Hand-over after the visit to the cabinet builder

They build control cabinets for workshops and need a small filter fan: a unit low in the door that blows filtered room air in. Warm air leaves through an outlet they already have higher up. They and their dealers would take about 100,000 a year. It is a mid-priced catalogue item, so cost counts, but it must not feel flimsy.

What it must fit:
- Cut-out 92 x 92 mm, +0.5/0, in painted or bare sheet of 1 to 3 mm. One fitter mounts it from outside, without tools. For thicker walls, screws are acceptable.
- On the door: at most 130 mm square, standing out at most 25 mm when shut. Behind the door's outer face: at most 55 mm.
- Supply 24 V DC, fused at 2 A, at most 2 W. Two bare-ended leads must reach terminals 250 mm away.
- Mass under 300 g.

What it must do:
- At least 15 m³/h through a clean mat that stops coarse dust (class G3).
- IP54 to IEC 60529 when mounted.
- No 12 mm test finger may reach the blades, from inside the cabinet or from outside with the mat taken out.
- Run at -10 to 50 °C. Housing plastics to UL 94 V-0.
- The mat is changed from outside, without tools, by someone who may have one hand full. The cover opens with one finger and no more than 15 N, stays on the unit, and leaves the whole face of the mat clear. Today's covers get dropped and lost.

Our side: the maker is a plastics moulder with hand assembly benches. It buys in its fans and has no equipment for laying a seal directly onto a part. Bench work is screwdrivers, glue and push fits.

The designer's answer:

**What the brief comes down to**

I aim at 20 m³/h, or 5.6 l/s, to leave room for a dirty mat. The loads are small: a seal pushing the unit off the door, a finger on the latch, the cover's own weight and splashed water. The hard parts are the 92 mm hole, sheet that varies by 2 mm, and water. Sizes below are from the fan's axis and the door's outer face.

**Filling a 92 mm hole**

1. *A 90 x 25 mm fan.* A 92 mm frame has no clearance in a 92.0 mm hole. An 80 mm frame passes easily but has only (80/90)² = 79% of the face area, so it must run faster for the same air. A 90 mm frame at its upper limit of 90.5 mm still leaves 0.75 mm a side.

2. *Grille, mat, grid, fan, guard, in that order.* With the mat behind the fan, the fan would run in dust and splashes and the mat would be out of reach. The 10 mm mat, pressed to 9 mm, reaches through the cut-out, from 3.5 mm inside to 5.5 mm outside. A 2 mm grid and a 10 mm plenum follow, then the fan from 15.5 to 40.5 mm, and a wire guard that ends at 46 mm. The plenum has four bays reaching 43.7 mm from the axis, because the tray's 81 mm square would cover the edge of the fan's 86 mm bore.

3. *Mat area.* The grid's field is 81 x 74 mm, about 6,000 mm², so the air passes at 5.6 l/s / 6,000 mm² = 0.93 m/s. I specify felt in an open polyester nonwoven grade, class G3, 150 g/m², with at most 20 Pa drop at 0.9 m/s. It is cut to 82.5 mm square, so the tray squeezes its edges and nothing passes round it.

**One unit for 1 to 3 mm sheet**

4. *Eight moulded wings.* Separate steel clips would also span the sheet range, but they add parts and handling to every unit. The wings are 1.5 mm thick and 16.5 mm long and bend in by up to 1.7 mm. Taking the root as rigid, the strain is 1.5 x 1.5 x 1.7 / 16.5² = 1.4%, fit for a short snap. They reach 1.5 mm behind the sheet, and 0.8 mm with the unit pushed to one side of a 92.5 mm hole.

5. *Two catching depths.* The gasket is 6 mm high and its seat is 3 mm in front of the door. If every wing caught at 3.5 mm, a 1 mm sheet would leave a gap of 3 + 3.5 - 1 = 5.5 mm, only 8% squeeze. So the top and bottom wings catch at 2.3 mm and the side wings at 3.5 mm. The gap is then 4.3 mm on 1 mm sheet (28%), 3.3 mm on 2 mm (45%) and 3.5 mm on 3 mm (42%), where the top and bottom wings stay bent in the hole but carry nothing. Four posts stop the squeeze at 50%. They also take countersunk ST2.9 screws for thicker walls, outside the gasket.

6. *A soft seal.* Foam of at most 25 kPa at 40% squeeze, 3.5 mm wide and 377 mm round, pushes with about 33 N, or 8 N on each of four wings.

**Letting air in and water out**

7. *Upright vanes that lean.* One side of each slot leans across 55% of its width, and the air turns sideways behind it. Water runs down the slots and out at their open lower ends. The narrowest section is still over 4,000 mm².

8. *A weir below the grid.* The grid's lowest 7 mm is closed. That holds back 7 mm of water, 69 Pa, against the clean mat's 20 Pa. A clogged mat brings the fan's full suction, so the fan bought must stay under 69 Pa at no flow. The tray's floor falls 10° outward, so the water drains to the front.

**A cover that is hard to drop**

9. *Hinged at the foot.* Hinged at the top, the cover would need a hand to hold it up. Pivots of 4.5 mm run in 4.7 mm bearings that are open to the back, so the grille pushes straight on, and two sprung hooks keep it there. Their catching faces are square. Sloping ones would spread under a firm pull at the foot, estimated at 10 to 25 N, and let the grille off by accident. Square ones make washing harder, which I accept. The grille's heel has a 4 mm radius about an axis 5.7 mm from the door, so it clears the door by 1.7 mm up to about 90°. At the 95° stop, its lower front edge is still 0.9 mm clear. Two tabs rub on cams to slow its fall.

10. *A sliding latch with a wire spring.* A moulded spring tongue would save a part, but it would stand loaded for years in plastic that creeps. The spring has 0.7 mm stainless wire, a 5.3 mm mean diameter and 5 active coils: 70,000 x 0.7⁴ / (8 x 5.3³ x 5) = 2.8 N/mm. Fitted 1.7 mm short, it gives 4.8 N; after 2 mm of travel, 10.4 N. The tooth holds by 1.3 mm and clears its keeper by 0.7 mm.

**Making**

- Filter box, grille, latch: injection moulded in PC-ABS V0, which meets the flame rating and gives the wings and hooks their spring. At 100,000 a year the moulds can carry slides. Draft is 0.5 to 1° on most faces.
  - Box: slides form the wings' ledges and the keeper's eye.
  - Grille: cavity and core shut on each other in the air windows, so the leaning vanes need no slides. A slide from below forms the hooks' catching faces.
  - Latch: its barbs stand outside the side walls, within the cavity's reach; one slide forms the tooth's catching face.
- Latch spring: coiled from stainless steel 304, closed ends.
- Mat: die-cut from the roll, so one thickness throughout.
- Gasket: foam moulded as a loop and glued on, since the maker cannot lay a seal in place.
- Bought: fan with motor and leads, wire guard, four 4 x 12 thread-forming screws, four 4.8 x 10 fan screws.

**Assembly**

1. Glue the gasket to the back of the box's flange.
2. Set the fan on the box, blowing inward. Each 14.6 mm long screw goes sideways into the 17 mm between the fan's flanges; a 4 mm driver reaches it through the rear hole. It bites 8 mm into its boss.
3. Screw the guard to the fan.
4. Lay the mat in the tray.
5. Put the spring in the grille, set the latch over its free end, draw it down and snap it in.
6. Push the grille on until hooks and latch snap.
7. Check current, direction and noise.

**Check against the brief**

- Cut-out and sheet: met. The wings catch by 0.8 mm at worst. The push to fit, estimated at 60 N, is to be tested.
- Size: met. 116.5 mm square (limit 130), 46 mm inside at most without the leads (55), 18.5 mm standing out, 19.8 mm on 1 mm sheet (25).
- Supply: met, 1.4 W of 2 W at 24 V. The AWG18 leads suit the 2 A fuse and are about 300 mm long, for 250 mm.
- Mass: met. 210 g planned of 300 g; it may come out some 15 g heavier.
- 15 m³/h: to be tested.
- G3 dust: met by the mat grade specified.
- IP54: to be type-tested. 45% of each slot's width still looks straight at the mat, for the air flow. If water gets through there, the vanes must lean further.
- Test finger: met. Grid openings are 10.2 x 9.3 mm; the guard's rings are 5.9 mm apart, and its middle opening is under 12 mm with the fan's hub behind it. The finger's tapered tip enters the grid by under 10 mm and the rings by about 5 mm; the blades are 14 and over 10 mm away.
- -10 to 50 °C: to be tested.
- V-0: met by the fan, and by box, grille and latch only if the PC-ABS grade bought is listed V-0 at thin walls such as the hooks' 1.2 mm.
- Mat change: missed. The mat's lower edge is 13 mm above the hinge, but a finger that follows the cover down can overload the hinge. The latch's spring takes 10.4 N of the 15 N allowed; friction is to be measured, and the spring made softer if the two exceed 15 N. How firmly the hooks keep the cover on, shut and open, is to be tested.
- Cost: not costed.

Weak spots, both still open:
- The open grille must not be leant on. I estimate that its stops and bearings begin to yield at about 10 N on the edge, a moment of 10 x 0.11 = 1.1 N m. A finger that follows the cover down can press that hard, so the hinge must hold 15 N there: its pivots, bearings and stops must be half as large again, to bear 1.5³ = 3.4 times the moment. Bearings that large would leave only 0.5 mm of wall in the 4 mm heel, so heel, axis, cams and hooks have to be laid out anew. The limits of 130 mm square and 25 mm standing out leave room for that.
- On 1 mm sheet, the give of wings and flange may lower the squeeze to about 25%. Screwed down, the foam is at 50%, the most I allow it. The IP54 test must include 1 mm sheet; if that leaks, gasket and posts need new heights.

The model that follows doesn't have the larger hinge yet. This holds up its release.

design.py (build123d, millimetres) builds the pieces and their assembly, and ends with product, the parts list, where each made piece names the folder of its shop programs. Its other words: bodies: what moves as one, the first standing still; joins: how the copies of a body hold; joints: a tree, each at 0 in the pose drawn; after: joints that move first; holds_by: the pair that keeps a setting, or hand, or load; stops: copies that meet at the end of a range; followers: pushed along until they touch; springs: their two ends; cables: drawn only; order: each copy with the way it comes from, and how far; show: about six seconds of the product at work; stands: false if it is held, hung or bolted down; mounted: what a wall, door or bench holds; comes_out: pulls right out; limbs: a latch, tab or flap that bends as part of its piece; yearly: how many are made in a year; spec: the ratings, loads, sizes and flows of such a product; tools: tool points with their payload; harnesses: wires and cables with their ends, holds and runs, cut to length.

FILE: design.py
"""Enclosure filter fan, 116.5 mm square, 24 V DC, 20 m3/h."""
from math import cos, radians, sin, sqrt, tan

from build123d import *


# Pieces are drawn about the fan's axis: X right, Y up, Z out of the cabinet, whose wall is Z = 0.
DRAFT, RIB_DRAFT, PLAY, EDGE_R = 1, 0.5, 0.2, 0.3
SLOPE = tan(radians(DRAFT))
SIDES = (1, -1)
ON_BASE = (Align.CENTER, Align.CENTER, Align.MIN)

# Grille
HALF, WALL = 116.5 / 2, 1.6
SKIRT_Z, SHOULDER_Z, FRONT_Z = 1.7, 9.7, 17.7
BACK_Z, FLOOR_Z = 5.5, 7.7  # rear edge of the vanes and floor of the slots
VANE_X, BORDER_X = (0, 7.75, 16.2, 25.6, 35.7), 45
VANE_W, BLADE_T, NOSE_Z = 3, 1.4, FRONT_Z - 2
LEAN, CORED = 0.55, 0.7  # share of its slot that a vane leans over, and of its blade that is cored
WINDOW_Y0, WINDOW_Y1, SHORT_Y = 18 - HALF, 93 - HALF, 89.5 - HALF
SEAT_Z, BAR_H, CHEEK_DROP = 8.9, 2, 1.2
SEAT_W, BORDER_T, RIDGE_Z = 26, 2.4, 14.7

# Hinge
HEEL_R = 4
HINGE_Y, HINGE_Z = HEEL_R - HALF, SKIRT_Z + HEEL_R
PIVOT_D, PIVOT_L, STUB_L, BEARING_D, OPEN = 4.5, 3.6, 1.1, 4.7, 95
KNEE_X, KNEE_L, KNEE_T, KNEE_Z, GUSSET_Y = 48.7, 50, 2, 10.2, (-45.9, -40.8)
HOOK_T, HOOK_UP, HOOK_DOWN, STOP_T = 1.2, 2, 3, 1.6  # the cabinet's wall backs the stop up from about 100 degrees
CAM_R, CAM_W, CAM_LIFT, CAM_RAMP, BRAKE_T, BRAKE_W = 5.6, 2.2, 0.4, 1, 1.4, 4  # 23 N mm against the weight's 30
HOOK_X, HOOK_Z = KNEE_X - STUB_L - PLAY, HINGE_Z - BEARING_D / 2  # the barb's catching face is square, so that a pull can't wedge it off
BRAKE_X, BRAKE_Y = HOOK_X - HOOK_T, HINGE_Y + CAM_R - CAM_LIFT

# Latch
LATCH_W, LATCH_Y0, LATCH_Y1, LATCH_T, PLATE_T = 18.5, 92 - HALF, 58, 1.4, 0.8
TRAVEL, LEG_Y0, LEG_Y1, BARB, BARB_L = 2, 41, 49, 0.8, 1.6
KEEPER_W, KEEPER_Y, KEEPER_T, KEEPER_Z, LEAD_IN = 10.6, 41.3, 2, 14.6, 0.8
TOOTH_W, TOOTH_H, TOOTH_Z = 3.6, 1.5, 12
EYE_W, EYE_Z0, EYE_Z1 = TOOTH_W + 1.2, FLOOR_Z + PLAY, TOOTH_Z + PLAY  # the mat takes up the tooth's play in the eye
SPRING_D, SPRING_WIRE, SPRING_L, SPRING_FREE, SPRING_COILS = 6, 0.7, 10.4, 12.1, 5
LATCH_Z, TONGUE_Y = SEAT_Z + PLAY, KEEPER_Y - PLAY
LEG_X, LEG_L = LATCH_W / 2 + SLOPE * (FRONT_Z - LATCH_Z), WALL + 2 * PLAY + BARB_L
SPRING_Y, SPRING_Z = LATCH_Y1 - LATCH_T - SPRING_L, (SEAT_Z + FRONT_Z - LATCH_T) / 2
CHEEK_T, CHEEK_H = 1.2, 2.5  # beside both ends of the spring
CHEEK_X = (SPRING_D + CHEEK_T) / 2 + PLAY

# Filter box, mat and gasket
CUTOUT = 92  # the square trade cut-out for filter fans, +0.5/0
FLANGE, FLANGE_R, FLANGE_Z0, FLANGE_Z1 = 105 / 2, 3, 3, 4.8
TRAY, TRAY_T, TRAY_R = 81, 1.8, 1
MAT_T, GRID_T, GRID_BAR, GRID_CELLS = 10, 2, 1.4, 7
MAT_NIP, MAT_SQUEEZE = 0.75, 1  # oversize at each edge, and under the vanes
WEIR_H, FALL = 7, 10  # the weir holds back 70 Pa of water, more than the fan sucks; the floor falls outward
GRID_Z, FIT, TRAY_OUT = BACK_Z - MAT_T + MAT_SQUEEZE, CUTOUT / 2 - PLAY, TRAY / 2 + TRAY_T
HOOD_X, BAY_X, BAY_Y, RIB_X, HOOD_RAMP = 21, 18, 43.7, 17, 1.2
WING_T, WING_KINK, WING_X, WING_CATCH, WING_TIP, WING_R = 1.5, 25, 37.5, 1.5, 2.5, 1.2
WING_GAPS = (2.3, 3.5)  # behind the wall's face: top and bottom for painted sheet of 1 to 2, left and right to 3
BOSS_D, PILOT_D, PILOT_L, CORE_PIN, CORE_PITCH = 9, 3.4, 10, 2.6, 84.6
POST_Y, POST_Z, POST_D, POST_HOLE, POST_SINK = 43.5, 8.2, 7, 3.2, 5.7  # take countersunk ST2.9 screws in walls over 3
REST_X, REST_Y, REST_W, OVERTRAVEL = 19, 47, 3, 0.3  # the grille goes past shut for the latch to snap
GASKET_W, GASKET_T, GASKET_R = 3.5, 6, 1.5  # drawn free; the cabinet's wall squeezes it
GASKET_GRADE = "soft polyurethane foam with a closed skin, 25 kPa at most at 40% squeeze"
MAT_GRADE = "open polyester nonwoven, class G3, 150 g/m2, 20 Pa at most at 0.9 m/s"

FAN, FAN_L, FAN_PITCH, FAN_R, EAR_T, EAR_R, FAN_Z = 90, 25, 82.5, 4, 4, 0.4, -15.5
REAR_Z = FAN_Z - FAN_L
DUCT_R, FLARE_R, FLARE_L, BLEND_R, WEB_L, WEB_W = 44.8, 47, 4.5, 5, 83.5, 73
LEAD_SLOT, LEAD_SLOT_X = 3, -28
BORE_R, MOUTH_R, MOUTH_W, HUB_R, STRUT_W = 43, 46, 86.5, 18, 4
BLADES, BLADE_TWIST, TIP_GAP, ROTOR_T, SHAFT_D, STATOR_R, STATOR_L = 7, 42, 1, 2, 3, 15, 21.4
HEAD_D, HEAD_H, COLLAR_T, COLLAR_W, NOTCH_W, NOTCH_L = 8, 2.6, 0.8, 0.5, 0.6, 4
GUARD_SCREW = (4.8, 10, 1.6)
FAN_SCREW = (4, 12, 1.8)
CLEAR_D, RECESS_D, RECESS_H = 4.3, 3.9, 1.6

# Finger guard: the stock wire guard for the 82.5 square
GUARD_Z, WIRE_D, RING_R = -46, 1.6, (10, 17.5, 25, 32.5, 40)
BEND_R, LOOP_ANGLE, CRANK_R, CRANK_ANGLE, SET_DOWN = 3.3, 290, 43, 25, 0.3
RING_Z, LOOP_Z = GUARD_Z + WIRE_D / 2, REAR_Z - WIRE_D / 2
STAY_Z = RING_Z + WIRE_D - SET_DOWN

# Leads: name, net, where each leaves the fan's rear face, and its way in plan
CORE_D, STRIPPED, LEAD_Z, LEAD_POINTS = 1.1, 5, -2, 40
LEADS = (("Plus lead", "+24V", (40, -26), ((54, 112), (82, 136), (105, 108), (103, 45), (104, 10), (94, -8), (84, -17))),
         ("Minus lead", "0V", (43, -23), ((59, 110), (82, 131), (100, 106), (96, 45), (94, 10), (82, -9), (64, -22))))

# Each slot right of the middle: its straight side, and its leaning side at the front and at the floor.
SLOTS = [(a, b, b - LEAN * (b - a)) for a, b in zip(
    [x + VANE_W / 2 for x in VANE_X], [x - VANE_W / 2 for x in VANE_X[1:]] + [BORDER_X])]
CORNERS = [(i * FAN_PITCH / 2, j * FAN_PITCH / 2) for i in SIDES for j in SIDES]


def drafted(sketch, z0, z1, draft=DRAFT):
    """A sketch at z0, extruded up or down to z1 and narrowing on the way."""
    with BuildPart() as part:
        extrude(sketch, amount=abs(z1 - z0), taper=draft)
        if z1 < z0:
            mirror(about=Plane.XY, mode=Mode.REPLACE)
    return Pos(0, 0, z0) * part.part


def pad(width, y0, y1, z0, z1, x=0, draft=DRAFT, radius=0):
    """A drafted block or pocket."""
    with BuildSketch() as sketch:
        with Locations((x, (y0 + y1) / 2)):
            Rectangle(width, y1 - y0)
        if radius:
            fillet(sketch.vertices(), radius)
    return drafted(sketch.sketch, z0, z1, draft)


def outline(points):
    with BuildSketch() as sketch:
        Polygon(*points, align=None)
    return sketch.sketch


def across(points, x0, x1):
    """A section (y, z), extruded from x0 to x1."""
    with BuildPart() as part:
        extrude(Plane.YZ.offset(x0) * outline(points), amount=x1 - x0)
    return part.part


def upright(points, y0, y1):
    """A section (x, z), extruded from y0 up to y1."""
    with BuildPart() as part:
        extrude(Plane.XZ.offset(-y1) * outline(points), amount=y1 - y0)
    return part.part


def hinge_point(up, out, angle=0):
    """A point (y, z) given from the hinge's axis, and turned with the grille by angle."""
    c, s = cos(radians(angle)), sin(radians(angle))
    return HINGE_Y + up * c - out * s, HINGE_Z + out * c + up * s


def grille_body():
    """The grille's right half as seen from outside, before it is cored."""
    shoulder = (HALF - SLOPE * (SHOULDER_Z - SKIRT_Z), SHOULDER_Z)
    front = HALF - SLOPE * (FRONT_Z - SKIRT_Z)
    with BuildPart() as body:
        with BuildSketch(Plane.XZ) as comb:
            Polygon((0, 0), (HALF + SLOPE * SKIRT_Z, 0), shoulder, (BORDER_X, FRONT_Z), (0, FRONT_Z), align=None)
            for a, b, foot in SLOTS:
                Polygon((a, FRONT_Z), (a + SLOPE * (FRONT_Z - FLOOR_Z), FLOOR_Z), (foot, FLOOR_Z),
                        (b - SLOPE * (FRONT_Z - NOSE_Z), NOSE_Z), (b, FRONT_Z), align=None, mode=Mode.SUBTRACT)
            fillet([v for v in comb.vertices() if v.X > 0 and round(v.Y, 1) in (SHOULDER_Z, FRONT_Z)], EDGE_R)
        extrude(amount=HALF + 1, both=True)
        with BuildSketch(Plane.YZ) as side:
            Polygon((-HALF, SKIRT_Z), (HALF, SKIRT_Z), (front, FRONT_Z), (-front, FRONT_Z), align=None)
            fillet(side.vertices().sort_by(Axis.X)[0], HEEL_R)
        extrude(amount=HALF + 1, mode=Mode.INTERSECT)
        # The middle vanes end under the latch, whose seat stands on a cross bar.
        add(pad(LATCH_W + 2, SHORT_Y, HALF + 1, FRONT_Z, FLOOR_Z), mode=Mode.SUBTRACT)
        bar_y = WINDOW_Y1 - SLOPE * (FLOOR_Z - BACK_Z)
        add(pad(SEAT_W, bar_y, HALF - SLOPE * (FLOOR_Z - SKIRT_Z), FLOOR_Z, SEAT_Z))
        add(pad(2 * BORDER_X, bar_y, bar_y + BAR_H, FLOOR_Z, SEAT_Z))
        split(bisect_by=Plane.YZ)
    return body.part


def grille_room():
    """What is cored out of the right half from behind."""
    inner, bearing_x = HALF - WALL, FLANGE + PLAY
    core_z = BACK_Z + CORED * (NOSE_Z - BACK_Z)
    border = upright([(0, 0), (HALF, 0), (HALF, SHOULDER_Z - BORDER_T), (BORDER_X + 1, RIDGE_Z),
                      (SLOTS[-1][2] + WALL, BACK_Z), (0, BACK_Z)], -HALF, HALF)
    with BuildPart() as room:
        # Hollow border and room for the flange
        add(border)
        add(pad(2 * inner, -inner, inner, SKIRT_Z, FRONT_Z), mode=Mode.INTERSECT)
        # Hollow vanes, shut at the bottom; the long ones are open at the top.
        shut = across([(SLOPE * (BACK_Z - SKIRT_Z) - inner, BACK_Z), (inner - 1, BACK_Z), (inner - 1, FLOOR_Z),
                       (HALF, FLOOR_Z), (HALF, FRONT_Z), (SLOPE * (FRONT_Z - SKIRT_Z) - inner, FRONT_Z)], 0, HALF)
        for i, (_, b, foot) in enumerate(SLOTS[:-1]):
            cheek = b + VANE_W - BLADE_T
            hollow = [(foot + BLADE_T, BACK_Z), (cheek + SLOPE * (FRONT_Z - BACK_Z), BACK_Z),
                      (cheek + SLOPE * (FRONT_Z - core_z), core_z), (foot + BLADE_T + CORED * (b - foot), core_z)]
            add(upright(hollow, -HALF, HALF if i else 0) & shut)
        # No skirt at the bottom, and the border is open round the knee; the corner stays solid for the bearing.
        add(pad(2 * bearing_x + 1, -HALF - 1, 0, 0, BACK_Z))
        add(border & pad(2 * (bearing_x - KNEE_X) + 1, -HALF - 1, 0, 0, FRONT_Z, x=KNEE_X))
        add(pad(2 * (HALF - bearing_x), -HALF - 2, HINGE_Y + PIVOT_D, FRONT_Z, 0, x=HALF, draft=RIB_DRAFT), mode=Mode.SUBTRACT)
        # Air windows: the outer cheek of each vane and the floor of its slot are left out.
        blades = [(BLADE_T / 2 + 0.1, BLADE_T / 2 - 0.1)] + [(b + BLADE_T, foot + BLADE_T) for _, b, foot in SLOTS]
        for i, ((_, _, foot), (nose, tail)) in enumerate(zip(SLOTS, blades)):
            window = upright([(tail, BACK_Z), (foot, BACK_Z), (foot, NOSE_Z), (nose, NOSE_Z)], -HALF, HALF)
            add(window & pad(2 * HALF, WINDOW_Y0, WINDOW_Y1 if i else SHORT_Y - WALL, BACK_Z, FRONT_Z))
        add(pad(SEAT_W - 2 * WALL, WINDOW_Y1 + WALL, inner - 1, BACK_Z, SEAT_Z - WALL))
    return room.part


def hinge_fittings():
    """In the hollow border: the hook behind the pivot's stub, the tab that rubs on the knee's cam, and the stop."""
    tip_z, crest, r = SKIRT_Z, HOOK_X + PLAY + BARB, BEARING_D / 2
    stop = [(-r, r + PLAY), (STOP_T - r, r + PLAY), (STOP_T - r, FRONT_Z), (-HEEL_R - 1, FRONT_Z), (-HEEL_R - 1, HEEL_R + 2), (-r, HEEL_R + PLAY)]
    with BuildPart() as part:
        add(upright([(BRAKE_X, FRONT_Z), (BRAKE_X + PLAY, tip_z), (HOOK_X - PLAY, tip_z), (crest, HOOK_Z),
                     (HOOK_X, HOOK_Z), (HOOK_X, FRONT_Z)], HINGE_Y - HOOK_DOWN, HINGE_Y + HOOK_UP))
        add(pad(BRAKE_W, BRAKE_Y, BRAKE_Y + BRAKE_T, FLANGE_Z1 + 2 * PLAY, FRONT_Z, x=BRAKE_X + BRAKE_W / 2, draft=-RIB_DRAFT))
        add(across([hinge_point(*p) for p in stop], KNEE_X, HALF))
    return part.part


def make_grille():
    with BuildPart() as grille:
        add(grille_body())
        add(grille_room() - hinge_fittings(), mode=Mode.SUBTRACT)
        for x in VANE_X[2:]:  # the cheeks' top edges fall toward the back
            add(across([(HALF, FRONT_Z), (HALF - CHEEK_DROP, FLOOR_Z), (HALF, FLOOR_Z)], x, x + VANE_W), mode=Mode.SUBTRACT)
        # Bearing, open only to the back: the open grille's leverage bears on its closed underside.
        with BuildSketch(Plane.YZ.offset(FLANGE)):
            with Locations((HINGE_Y, HINGE_Z)):
                Circle(BEARING_D / 2)
                Trapezoid(BEARING_D + 2 * SLOPE * HINGE_Z, HINGE_Z, 90 - DRAFT, align=(Align.CENTER, Align.MAX))
        extrude(amount=PIVOT_L + PLAY, mode=Mode.SUBTRACT)
        # Slot for the latch's leg: its ends are the stops.
        add(pad(LATCH_T + BARB + 2 * PLAY, LEG_Y0 - TRAVEL, LEG_Y1, SEAT_Z, BACK_Z,
                x=LEG_X - (LATCH_T + BARB) / 2, draft=0), mode=Mode.SUBTRACT)
        mirror(about=Plane.YZ)
        # Opening for the keeper, and the spring's lower seat
        add(pad(KEEPER_W + 1, KEEPER_Y - 0.5, KEEPER_Y + KEEPER_T + 1.1, SEAT_Z, BACK_Z), mode=Mode.SUBTRACT)
        seat_z = SPRING_Z + SPRING_D / 2
        add(pad(2 * CHEEK_X + CHEEK_T, SPRING_Y - WALL, SPRING_Y + CHEEK_H, SEAT_Z, seat_z, draft=RIB_DRAFT))
        add(pad(2 * CHEEK_X - CHEEK_T, SPRING_Y - 0.05, HALF, seat_z, SEAT_Z, draft=RIB_DRAFT), mode=Mode.SUBTRACT)
    return grille.part


def make_latch():
    inside_z, barb_z, grow = FRONT_Z - LATCH_T, SEAT_Z - WALL - PLAY, LEG_X - LATCH_W / 2
    with BuildPart() as pocket:  # open to the back and below
        add(pad(2 * (LEG_X - LATCH_T), 0, LATCH_Y1 - LATCH_T + SLOPE * (inside_z - LATCH_Z), LATCH_Z, inside_z))
        fillet(pocket.edges().filter_by_position(Axis.Z, LATCH_Z + 1, FRONT_Z), LATCH_T / 2)
    with BuildPart() as latch:
        add(pad(2 * LEG_X, LATCH_Y0 - grow, LATCH_Y1 + grow, LATCH_Z, FRONT_Z))
        add(pad(LATCH_W - 2 * PLAY, LATCH_Y0 + PLAY, LATCH_Y1 - PLAY, FRONT_Z, FRONT_Z + PLATE_T, radius=EDGE_R))
        add(pocket.part, mode=Mode.SUBTRACT)
        add(pad(SEAT_W, 0, WINDOW_Y1, LATCH_Z, NOSE_Z), mode=Mode.SUBTRACT)
        # Barbed legs: the side walls give as they go in.
        leg = [(LEG_X - LATCH_T, LATCH_Z), (LEG_X - LATCH_T + 0.1, barb_z - BARB_L), (LEG_X - PLAY, barb_z - BARB_L),
               (LEG_X + BARB, barb_z - 0.4), (LEG_X + BARB, barb_z), (LEG_X, barb_z), (LEG_X, LATCH_Z)]
        for side in SIDES:
            add(upright([(side * x, z) for x, z in leg], LEG_Y0, LEG_Y1))
        # Tongue with a ramped tooth, and a window before the tooth for the steel that forms it
        add(pad(KEEPER_W, TONGUE_Y - KEEPER_T, TONGUE_Y, inside_z, LATCH_Z, draft=RIB_DRAFT))
        add(across([(TONGUE_Y - 0.5, LATCH_Z), (TONGUE_Y, LATCH_Z), (TONGUE_Y + TOOTH_H, TOOTH_Z - 0.6),
                    (TONGUE_Y + TOOTH_H, TOOTH_Z), (TONGUE_Y - 0.5, TOOTH_Z)], -TOOTH_W / 2, TOOTH_W / 2))
        add(pad(TOOTH_W, WINDOW_Y1, KEEPER_Y, TOOTH_Z, inside_z, draft=0), mode=Mode.SUBTRACT)
        for side in SIDES:  # the spring's upper seat
            add(pad(CHEEK_T, SPRING_Y + SPRING_L - CHEEK_H, LATCH_Y1 - 0.5, inside_z, LATCH_Z, x=side * CHEEK_X, draft=RIB_DRAFT))
    return latch.part


def tray_floor(y, z, width):
    """The wedge by which the tray's floor falls from y at the grid, out to z."""
    foot = y - (z - GRID_Z) * tan(radians(FALL))
    return across([(y, GRID_Z), (y + 1, GRID_Z), (y + 1, z), (foot, z)], -width / 2, width / 2)


def fan_bosses(z):
    """From the fan's face out to z; they also centre the box's corners in the cut-out."""
    with BuildPart() as part:
        with Locations(*[(x, y, FAN_Z) for x, y in CORNERS]):
            Cone(*(BOSS_D / 2 - SLOPE * (FLANGE_Z0 - end) for end in (FAN_Z, z)), z - FAN_Z, align=ON_BASE)
    return part.part


def tray_body():
    with BuildPart() as part:
        add(pad(2 * TRAY_OUT, -TRAY_OUT, TRAY_OUT, FLANGE_Z0, FAN_Z, radius=TRAY_R + TRAY_T))
        add(tray_floor(PLAY - TRAY_OUT, FLANGE_Z0, FAN_PITCH))
        add(fan_bosses(FLANGE_Z0))
    return part.part


def hood(gap):
    """Shuts on the fan's face and carries two snap wings, whose whole front edges bear behind the sheet."""
    under, tip = FIT - WING_T, CUTOUT / 2 + WING_CATCH
    with BuildSketch() as plan:
        Polygon((0, TRAY_OUT - 1), (HOOD_X, TRAY_OUT - 1), (HOOD_X, under), (WING_KINK, under), (WING_X, tip - WING_T),
                (WING_X, tip), (WING_KINK, FIT), (0, FIT), align=None)
        fillet(plan.vertices().sort_by_distance((HOOD_X, under))[0], WING_R)
        mirror(about=Plane.YZ)
    slant = [(WING_X, 0), (WING_X, -gap - WING_TIP), (HOOD_X + PLAY, FAN_Z)]
    with BuildPart() as part:
        add(drafted(plan.sketch, -gap, FAN_Z, RIB_DRAFT))
        # Lead-ins for the cut edge: the wings' slanted backs, and a ramp up from the fan's side
        add(upright(slant + [(-x, z) for x, z in slant[::-1]], 0, HALF), mode=Mode.INTERSECT)
        add(across([(FAN / 2, FAN_Z), (FIT, FAN_Z), (FIT, FAN_Z + HOOD_RAMP)], -HALF, HALF), mode=Mode.SUBTRACT)
        for x in (-RIB_X, RIB_X):  # centring ribs
            add(pad(GRID_BAR, TRAY_OUT - 1, FIT, -gap, FLANGE_Z0, x=x, draft=0))
    return part.part


def parted(x0, x1, y0=-HALF, y1=0):
    """A slab with draft both ways from the flange's back."""
    back, front = (pad(x1 - x0, y0, y1, FLANGE_Z0, z, x=(x0 + x1) / 2) for z in (0, RIDGE_Z))
    return back + front


def knee():
    """Carries the pivot and its inner stub, the cam that brakes the grille's fall, and the square stop."""
    r, rib_x, cam_end = PIVOT_D / 2, FLANGE - KNEE_T, STOP_T + PLAY - BEARING_D / 2
    stop = [hinge_point(-BEARING_D / 2, out, OPEN) for out in (r + PLAY, HEEL_R)]
    foot = [(HINGE_Y, HINGE_Z), hinge_point(-r, 0), *stop, (stop[1][0], 0), (BRAKE_Y + 1, 0), (BRAKE_Y + 1, FLANGE_Z1)]
    rib = [(HINGE_Y, 0), (-POST_Y, 0), (-POST_Y, FLANGE_Z1), (HINGE_Y + KNEE_L, FLANGE_Z1), (2 * POST_D - POST_Y, POST_Z),
           (-POST_Y - KNEE_T, POST_Z), (BRAKE_Y + 1, KNEE_Z), (HINGE_Y + PLAY, KNEE_Z)]
    gusset = [(TRAY_OUT, FLANGE_Z1), (TRAY_OUT + WALL, POST_Z), (FLANGE, POST_Z), (FLANGE, FLANGE_Z1)]
    with BuildPart() as part:
        # The cam is flat on top, so the brake is slack while the grille is shut; a ramp ends it.
        with BuildSketch(Plane.YZ):
            with Locations((HINGE_Y, HINGE_Z)):
                Circle(CAM_R)
                Polygon((cam_end, CAM_R - CAM_LIFT - 2 * PLAY), (cam_end + CAM_RAMP, CAM_R), (cam_end, CAM_R), align=None, mode=Mode.SUBTRACT)
        extrude(amount=FLANGE)
        add(pad(CAM_W, HINGE_Y + cam_end, BRAKE_Y, FLANGE_Z0, RIDGE_Z, x=KNEE_X + CAM_W / 2), mode=Mode.INTERSECT)
        add(across(foot, 0, HALF) & parted(KNEE_X, FLANGE))
        # A rib up the flange and two gussets to the fan's boss bear the open grille's leverage.
        add(across(rib, 0, HALF) & parted(rib_x, FLANGE))
        add([upright(gusset, -HALF, 0) & parted(0, FLANGE - 1, y, y + KNEE_T) for y in GUSSET_Y])
        with BuildSketch(Plane.YZ.offset(KNEE_X - STUB_L)):
            with Locations((HINGE_Y, HINGE_Z)):
                Circle(r)
        extrude(amount=STUB_L + FLANGE - KNEE_X + PIVOT_L)
        chamfer(part.edges().sort_by(Axis.X)[-1], EDGE_R)
    return part.part


def box_side():
    """The knee, two posts that limit the gasket's squeeze, and a rest for the shut grille."""
    with BuildPart() as part:
        for side in SIDES:
            with BuildSketch() as post:
                with Locations((FLANGE, side * POST_Y)):
                    Circle(POST_D / 2)
            add([drafted(post.sketch, FLANGE_Z0, z) for z in (0, POST_Z)])
        add(pad(CUTOUT + 2 * (GASKET_W + PLAY), -HALF, HALF, 0, FLANGE_Z0), mode=Mode.SUBTRACT)
        add(knee())
        add(pad(REST_W, REST_Y, REST_Y + REST_W, FLANGE_Z1, BACK_Z - OVERTRAVEL, x=REST_X))
    return part.part


def make_filter_box():
    side, plenum_z = box_side(), GRID_Z - GRID_T
    cell_w, cell_h = TRAY / GRID_CELLS, (TRAY - WEIR_H + GRID_BAR / 2) / GRID_CELLS
    bay = outline([(WALL - HOOD_X, TRAY / 2 - 0.5), (HOOD_X - WALL, TRAY / 2 - 0.5), (BAY_X, BAY_Y), (-BAY_X, BAY_Y)])
    with BuildPart() as box:
        add(pad(2 * FLANGE, -FLANGE, FLANGE, FLANGE_Z0, FLANGE_Z1, draft=0))
        fillet(box.edges().filter_by(Axis.Z).group_by(Axis.Y)[-1], FLANGE_R)
        for x in (-BRAKE_X, BRAKE_X):  # room for the grille's hooks
            add(pad(2 * (KNEE_X - BRAKE_X), -HALF, -CUTOUT / 2 - GASKET_W - PLAY, 0, BACK_Z, x=x, draft=0), mode=Mode.SUBTRACT)
        add([tray_body(), side])
        mirror(side, about=Plane.YZ)
        for gap, angle in zip(WING_GAPS, (0, 90)):
            add([hood(gap).rotate(Axis.Z, angle + turn) for turn in (0, 180)])
        # Tray for the mat, which drains to the front, and plenum with four bays that follow the fan's mouth
        for mouth, floor in ((FLANGE_Z1, GRID_Z), (FAN_Z, plenum_z)):
            add(pad(TRAY, -TRAY / 2, TRAY / 2, mouth, floor, radius=TRAY_R), mode=Mode.SUBTRACT)
        add(tray_floor(-TRAY / 2, FLANGE_Z1, 2 * WING_X), mode=Mode.SUBTRACT)
        add([drafted(bay, FAN_Z, plenum_z).rotate(Axis.Z, angle) for angle in range(0, 360, 90)], mode=Mode.SUBTRACT)
        # Grid between them; its foot stays shut as a weir.
        with BuildSketch(Plane((0, (TRAY - GRID_CELLS * cell_h) / 2, plenum_z))):
            with GridLocations(cell_w, cell_h, GRID_CELLS, GRID_CELLS):
                Rectangle(cell_w - GRID_BAR, cell_h - GRID_BAR)
        extrude(amount=GRID_T, taper=DRAFT, mode=Mode.SUBTRACT)
        # The bosses are whole behind the grid, and cored from the front beside the tray.
        add(fan_bosses(GRID_Z))
        with BuildSketch(Plane.XY.offset(GRID_Z)):
            with GridLocations(CORE_PITCH, CORE_PITCH, 2, 2):
                Circle(CORE_PIN / 2)
        extrude(amount=POST_Z - GRID_Z, taper=-RIB_DRAFT, mode=Mode.SUBTRACT)
        with Locations(*[(x, y, FAN_Z) for x, y in CORNERS]):
            Cone(PILOT_D / 2, PILOT_D / 2 - SLOPE * PILOT_L / 2, PILOT_L, align=ON_BASE, mode=Mode.SUBTRACT)
        with Locations((0, 0, POST_Z)), GridLocations(2 * FLANGE, 2 * POST_Y, 2, 2):
            CounterSinkHole(POST_HOLE / 2, POST_SINK / 2, POST_SINK / 2, counter_sink_angle=90)
            Cone(POST_HOLE / 2, POST_HOLE / 2 + SLOPE * POST_Z, POST_Z, align=(*ON_BASE[:2], Align.MAX), mode=Mode.SUBTRACT)
        # Keeper with an eye for the latch's tooth
        add(pad(KEEPER_W, KEEPER_Y, KEEPER_Y + KEEPER_T, FLANGE_Z1, KEEPER_Z, draft=RIB_DRAFT))
        chamfer(box.edges().group_by(Axis.Z)[-1].sort_by(Axis.Y)[0], LEAD_IN)
        add(pad(EYE_W, KEEPER_Y, HALF, EYE_Z0, EYE_Z1, draft=0), mode=Mode.SUBTRACT)
    return box.part


def make_filter_mat():
    with BuildPart() as mat:
        with BuildSketch():
            RectangleRounded(TRAY + 2 * MAT_NIP, TRAY + 2 * MAT_NIP, TRAY_R)  # as cut; the tray squeezes it
        extrude(amount=MAT_T)
    return mat.part


def make_gasket():
    """A bead with a round crown, from its flat foot at Z = 0."""
    middle, crown_z = (CUTOUT + GASKET_W) / 2, GASKET_R - GASKET_T
    with BuildSketch() as loop:
        RectangleRounded(2 * middle, 2 * middle, TRAY_R + GASKET_W / 2)
    with BuildPart() as gasket:  # moulded and glued on instead of foamed in place
        with BuildSketch(Plane((middle, 0, 0), (1, 0, 0), (0, -1, 0))):
            with BuildLine():
                flanks = Polyline((-GASKET_R, crown_z), (-GASKET_W / 2, 0), (GASKET_W / 2, 0), (GASKET_R, crown_z))
                ThreePointArc(flanks @ 1, (0, -GASKET_T), flanks @ 0)
            make_face()
        sweep(path=loop.wire())
    return gasket.part


def make_finger_guard():
    """Rings welded on two V-shaped stays, which are cranked down to an eye at each corner."""
    run = (LOOP_Z - STAY_Z) / tan(radians(CRANK_ANGLE))
    leg = [((r + BEND_R) / sqrt(2), (r - BEND_R) / sqrt(2), z)
           for r, z in ((FAN_PITCH / sqrt(2), LOOP_Z), (CRANK_R + run, LOOP_Z), (CRANK_R, STAY_Z), (BEND_R, STAY_Z))]
    with BuildLine() as line:
        FilletPolyline(*leg, *[(x, -y, z) for x, y, z in leg[-2::-1]], radius=BEND_R)
        mirror(CenterArc((*CORNERS[0], LOOP_Z), BEND_R, -45, LOOP_ANGLE), about=Plane.XZ)
    path = line.wire()
    with BuildPart() as guard:
        with BuildSketch(Plane(path @ 0, z_dir=path % 0)):
            Circle(WIRE_D / 2)
        sweep(path=path)
        mirror(about=Plane.YZ)
        with Locations((0, 0, RING_Z)):
            for radius in RING_R:
                Torus(radius, WIRE_D / 2)
    return guard.part


def make_fan_frame():
    """From its rear face at Z = 0."""
    middle = Plane.XY.offset(FAN_L / 2)
    with BuildPart() as bore:
        Cone(MOUTH_R, BORE_R, EAR_T + FLARE_L, align=ON_BASE)
        Box(MOUTH_W, MOUTH_W, FAN_L, mode=Mode.INTERSECT)
        Cylinder(BORE_R, FAN_L)
    with BuildPart() as frame:
        with BuildSketch():
            RectangleRounded(FAN, FAN, FAN_R)
        extrude(amount=EAR_T)
        fillet(frame.edges().filter_by(Plane.XY), EAR_R)
        with BuildSketch(Plane.XZ) as duct:
            Polygon((0, EAR_T / 2), (FLARE_R, EAR_T / 2), (FLARE_R, EAR_T), (DUCT_R, EAR_T + FLARE_L), (DUCT_R, FAN_L / 2),
                    (0, FAN_L / 2), align=None)
            fillet(duct.vertices().sort_by_distance((DUCT_R, EAR_T + FLARE_L))[0], BLEND_R)
        revolve(axis=Axis.Z)
        Box(FAN, FAN, FAN_L, mode=Mode.INTERSECT)
        with BuildSketch():
            Rectangle(WEB_L, WEB_W)
            Rectangle(WEB_W, WEB_L)
        extrude(amount=FAN_L / 2)
        add(bore.part, mode=Mode.SUBTRACT)
        mirror(about=middle)
        with Locations(*CORNERS):
            Hole(CLEAR_D / 2)
        with Locations((LEAD_SLOT_X, FAN / 2, 0)):  # spare slot for leads
            Box(LEAD_SLOT, 2 * LEAD_SLOT, EAR_T, align=ON_BASE, mode=Mode.SUBTRACT)
        # Motor on three struts
        with BuildSketch():
            Circle(HUB_R)
            with PolarLocations(FLARE_R / 2, 3, -30):
                Rectangle(FLARE_R, STRUT_W)
            Rectangle(FAN, FAN, mode=Mode.INTERSECT)
        extrude(amount=EAR_T)
        Cylinder(STATOR_R, STATOR_L, align=ON_BASE)
        with Locations((0, 0, EAR_T)):
            Cylinder(SHAFT_D / 2 + 0.03, FAN_L, align=ON_BASE, mode=Mode.SUBTRACT)
    return frame.part


def make_impeller():  # plain twisted blades
    z0, z1 = EAR_T + 1.5, FAN_L - 1.5
    with BuildSketch(Plane.XY.offset(z0 + 0.5)) as section:
        with Locations(((HUB_R - 1 + BORE_R - TIP_GAP) / 2, 0)):
            Rectangle(BORE_R - TIP_GAP - HUB_R + 1, ROTOR_T)
    blade = Solid.extrude_linear_with_rotation(section.sketch.face(), (0, 0, z0 + 0.5), (0, 0, z1 - z0 - 1), BLADE_TWIST)
    with BuildPart() as impeller:
        with BuildSketch(Plane.XZ):
            Polygon((0, z0), (SHAFT_D / 2, z0), (SHAFT_D / 2, z1 - ROTOR_T), (HUB_R - ROTOR_T, z1 - ROTOR_T),
                    (HUB_R - ROTOR_T, z0), (HUB_R, z0), (HUB_R, z1), (0, z1), align=None)
        revolve(axis=Axis.Z)
        with PolarLocations(0, BLADES):
            add(blade)
    return impeller.part


def make_screw(diameter, length, collar=0, notched=False):
    with BuildPart() as screw:
        Cylinder(HEAD_D / 2 - collar, HEAD_H, align=ON_BASE)
        fillet(screw.edges().sort_by(Axis.Z)[-1], HEAD_H / 2)
        Cylinder(HEAD_D / 2, COLLAR_T, align=ON_BASE)
        with Locations((0, 0, -length)):
            Cylinder(diameter / 2, length, align=ON_BASE)
        chamfer(screw.edges().sort_by(Axis.Z)[0], diameter / 4)
        if notched:
            with BuildSketch(Plane.XY.offset(-length)):
                with PolarLocations(diameter / 2, 4):
                    Rectangle(diameter - 1, NOTCH_W)
            extrude(amount=NOTCH_L, mode=Mode.SUBTRACT)
        with BuildSketch(Plane.XY.offset(HEAD_H)):
            RegularPolygon(RECESS_D / 2, 6)  # a T20 recess
        extrude(amount=-RECESS_H, mode=Mode.SUBTRACT)
    return screw.part


def make_latch_spring():
    with BuildPart() as spring:  # the coil's envelope
        Cylinder(SPRING_D / 2, SPRING_L, align=ON_BASE)
        Hole(SPRING_D / 2 - SPRING_WIRE)
    return spring.part


def at(x, y, z):
    """A point of the pieces' frame in the product's."""
    return [x, -z, y + HALF]


if __name__ == "__main__":
    unit = Location((0, 0, HALF), (90, 0, 0))
    fan_screw, guard_screw = make_screw(*FAN_SCREW[:2], collar=COLLAR_W), make_screw(*GUARD_SCREW[:2], notched=True)
    holes = [unit * Location((x, y, 0), (180, 0, 0)) for x, y in CORNERS]
    assembly = Compound(children=[
        unit * make_filter_box(),  # Filter box-1
        unit * make_grille(),  # Grille-1
        unit * make_latch(),  # Latch-1
        Location(at(0, SPRING_Y, SPRING_Z)) * make_latch_spring(),  # Latch spring-1
        unit * Location((0, 0, GRID_Z)) * make_filter_mat(),  # Filter mat-1
        unit * Location((0, 0, FLANGE_Z0)) * make_gasket(),  # Gasket-1
        unit * Location((0, 0, REAR_Z)) * make_fan_frame(),  # Fan frame-1
        unit * Location((0, 0, REAR_Z)) * make_impeller(),  # Impeller-1
        unit * make_finger_guard(),  # Finger guard-1
        *[hole * Location((0, 0, EAR_T - FAN_Z)) * fan_screw for hole in holes],  # Fan screw
        *[hole * Location((0, 0, WIRE_D - REAR_Z)) * guard_screw for hole in holes],  # Guard screw
    ])


def bought_screw(kind, head, diameter, length, pitch):
    return {"bought": f"{kind} {diameter}x{length}, {head} head {HEAD_D} across, hexalobular T20",
            "material": "steel", "finish": "chrome",
            "threads": [{"male": True, "d": diameter, "pitch": -pitch, "from": [0, 0, 0], "to": [0, 0, -length]}]}


def lead(name, net, place, way):
    """One of the fan's flying leads, from the end of a strut round behind the unit and forward, and its stripped tip."""
    root = at(*place, REAR_Z)
    curve = Spline(Vector(root), Vector(at(*place, GUARD_Z)), *((x, y, LEAD_Z) for x, y in way))
    tip, out = curve @ 1, curve % 1
    points = [[round(v, 1) for v in curve @ (i / LEAD_POINTS)] for i in range(2, LEAD_POINTS)]
    harness = {"name": name,
               "ends": {"fan": {"on": "Fan frame-1", "by": "lead", "at": root, "out": BEHIND},
                        "supply": {"by": "open", "at": [*tip], "out": [*-out]}},
               "runs": [{"via": ["fan", round(curve.length), *points, "supply"], "dressed": True}],
               "wires": [[net, "fan.1", "supply.1", "AWG18 600 V black", 0.06]]}
    return harness, {"d": CORE_D, "finish": "copper", "through": [["box", [*p], [*out]] for p in (tip, tip + out * STRIPPED)]}


FRONT, BEHIND = [0, -1, 0], [0, 1, 0]
HARNESSES, BARE_TIPS = zip(*(lead(*wire) for wire in LEADS))
GREY = {"material": "PC-ABS V0", "finish": "#d3d4d1 plastic"}
# The fan comes with its motor, board, bearings and stall protection; only its plastic is named
FAN_UNIT = {"bought": f"axial fan {FAN}x{FAN}x{FAN_L} 24 V DC 1.4 W, holes on {FAN_PITCH}", "material": "PBT-GF30 V0", "finish": "black plastic"}
BRAKES, BRAKE_ROOT = (("right brake", BRAKE_X), ("left brake", -BRAKE_X - BRAKE_W)), HINGE_Z + CAM_R
HINGE = {"at": at(0, HINGE_Y, HINGE_Z), "axis": [1, 0, 0]}

product = {
    "name": "Enclosure filter fan",
    "yearly": 100000,
    "pieces": {
        "Filter box": {"folder": "filter_box", **GREY},
        "Grille": {"folder": "grille", **GREY},
        "Latch": {"folder": "latch", **GREY},
        "Latch spring": {"folder": "latch_spring", "material": "stainless steel 304", "finish": "stainless steel"},
        "Filter mat": {"folder": "filter_mat", "material": "felt", "finish": "grey felt"},
        "Gasket": {"folder": "gasket", "material": "foam", "finish": "dark grey foam"},
        "Finger guard": {"bought": f"wire fan guard, eyes on {FAN_PITCH}", "material": "steel", "finish": "chrome", "grams": 17},
        "Fan frame": {**FAN_UNIT, "grams": 55},
        "Impeller": {**FAN_UNIT, "grams": 30},
        "Fan screw": bought_screw("thread-forming screw for plastics", "collar", *FAN_SCREW),
        "Guard screw": bought_screw("thread-cutting fan screw", "small pan", *GUARD_SCREW),
    },
    "bodies": {"box": ["Filter box-1"], "grille": ["Grille-1", "Latch spring-1"], "latch": ["Latch-1"],
               "mat": ["Filter mat-1"], "impeller": ["Impeller-1"]},
    "joins": [["Gasket-1", "Filter box-1", "glue"], ["Latch-1", "Grille-1", "snap"], ["Grille-1", "Filter box-1", "snap"]],
    "joints": [
        {"name": "fan", "type": "hinge", "on": "box", "moves": "impeller", "at": at(0, 0, FAN_Z - FAN_L / 2), "axis": FRONT},
        {"name": "grille", "type": "hinge", "on": "box", "moves": "grille", **HINGE, "range": [0, OPEN],
         "after": {"latch": TRAVEL}, "holds_by": ["Latch-1", "Filter box-1"]},
        {"name": "latch", "type": "slide", "on": "grille", "moves": "latch", "at": at(0, SPRING_Y, SEAT_Z),
         "axis": [0, 0, -1], "range": [0, TRAVEL]},
        {"name": "mat", "type": "slide", "on": "box", "moves": "mat", "at": at(0, 0, GRID_Z), "axis": FRONT,
         "range": [0, 40], "comes_out": True, "after": {"latch": TRAVEL, "grille": OPEN}},  # the latch may be let go by then
    ],
    "limbs": [{"name": name, "of": "Grille-1", "at": at(x, BRAKE_Y + BRAKE_T / 2, BRAKE_ROOT), "axis": [1, 0, 0], "range": [0, 5],
               "box": [[x - PLAY, BRAKE_Y - PLAY, FLANGE_Z1], [x + BRAKE_W + PLAY, BRAKE_Y + BRAKE_T + PLAY, BRAKE_ROOT]]}
              for name, x in BRAKES],
    "followers": [{"joint": name, "between": ["Grille-1", "Filter box-1"], "toward": -1} for name, _ in BRAKES],
    "stops": [{"joint": "grille", "at": 0, "between": ["Grille-1", "Filter box-1"]},
              {"joint": "grille", "at": OPEN, "between": ["Grille-1", "Filter box-1"]},
              {"joint": "latch", "at": 0, "between": ["Latch-1", "Grille-1"]},
              {"joint": "latch", "at": TRAVEL, "between": ["Latch-1", "Grille-1"]}],
    "springs": [{"copy": "Latch spring-1", "from": ["grille", at(0, SPRING_Y, SPRING_Z)],
                 "to": ["latch", at(0, SPRING_Y + SPRING_L, SPRING_Z)]}],
    "order": [
        {"put": ["Filter box-1"]},
        {"put": ["Gasket-1"], "from": BEHIND, "travel": 30},
        {"put": ["Fan frame-1", "Impeller-1"], "from": BEHIND, "travel": 30},
        # Each screw goes in sideways; a driver with a 4 mm blade reaches it through the rear flange's hole.
        *[{"put": [f"Fan screw-{n}"], "path": [[0, FAN_SCREW[1] + 1, 0], [x, 0, 0]]} for n, (x, _) in enumerate(CORNERS, 1)],
        {"put": ["Finger guard-1"], "from": BEHIND, "travel": 30},
        {"put": [f"Guard screw-{n}" for n in (1, 2, 3, 4)], "from": BEHIND, "travel": 25},
        {"put": ["Filter mat-1"], "from": FRONT, "travel": 30},
        # The latch is set over the free spring's end, drawn down until its legs find their slots, and snapped in.
        {"group": "front", "steps": [{"put": ["Grille-1"]}, {"put": ["Latch spring-1"], "from": FRONT, "travel": 20},
                                     {"put": ["Latch-1"], "path": [[0, -LEG_L, 0], [0, 0, SPRING_FREE - SPRING_L], [0, -20, 0]]}]},
        {"put": ["@front"], "from": FRONT, "travel": 30},
    ],
    "show": [{"move": {"latch": TRAVEL}, "seconds": 0.4}, {"move": {"grille": OPEN}, "seconds": 1},
             {"move": {"mat": 40}, "seconds": 0.7}, {"move": {"mat": 0}, "seconds": 0.7},
             {"move": {"grille": 0}, "seconds": 1}, {"move": {"latch": 0}, "seconds": 0.3},
             {"move": {"fan": 1800}, "seconds": 2.5, "steady": True}],
    "harnesses": list(HARNESSES),
    "cables": list(BARE_TIPS),
    "spec": {"volts": 24, "amps": 0.06, "watts": 1.4, "ip": 54, "grams": 210,
             "size": [2 * HALF, FRONT_Z + PLATE_T - GUARD_Z, 2 * HALF],
             "mates": [["Filter box-1", "panel cut-out 92 x 92", at(0, 0, 0), BEHIND]],
             "swap": {"pull": FRONT, "grip": "Filter mat-1", "release": "latch", "live": False, "tools": False},
             "flows": [{"of": "air", "in": at(VANE_X[-1] + VANE_W, 0, NOSE_Z), "out": at(0, -30, REAR_Z + 1)}]},
    "stands": False,
    "mounted": ["Filter box-1"],
}
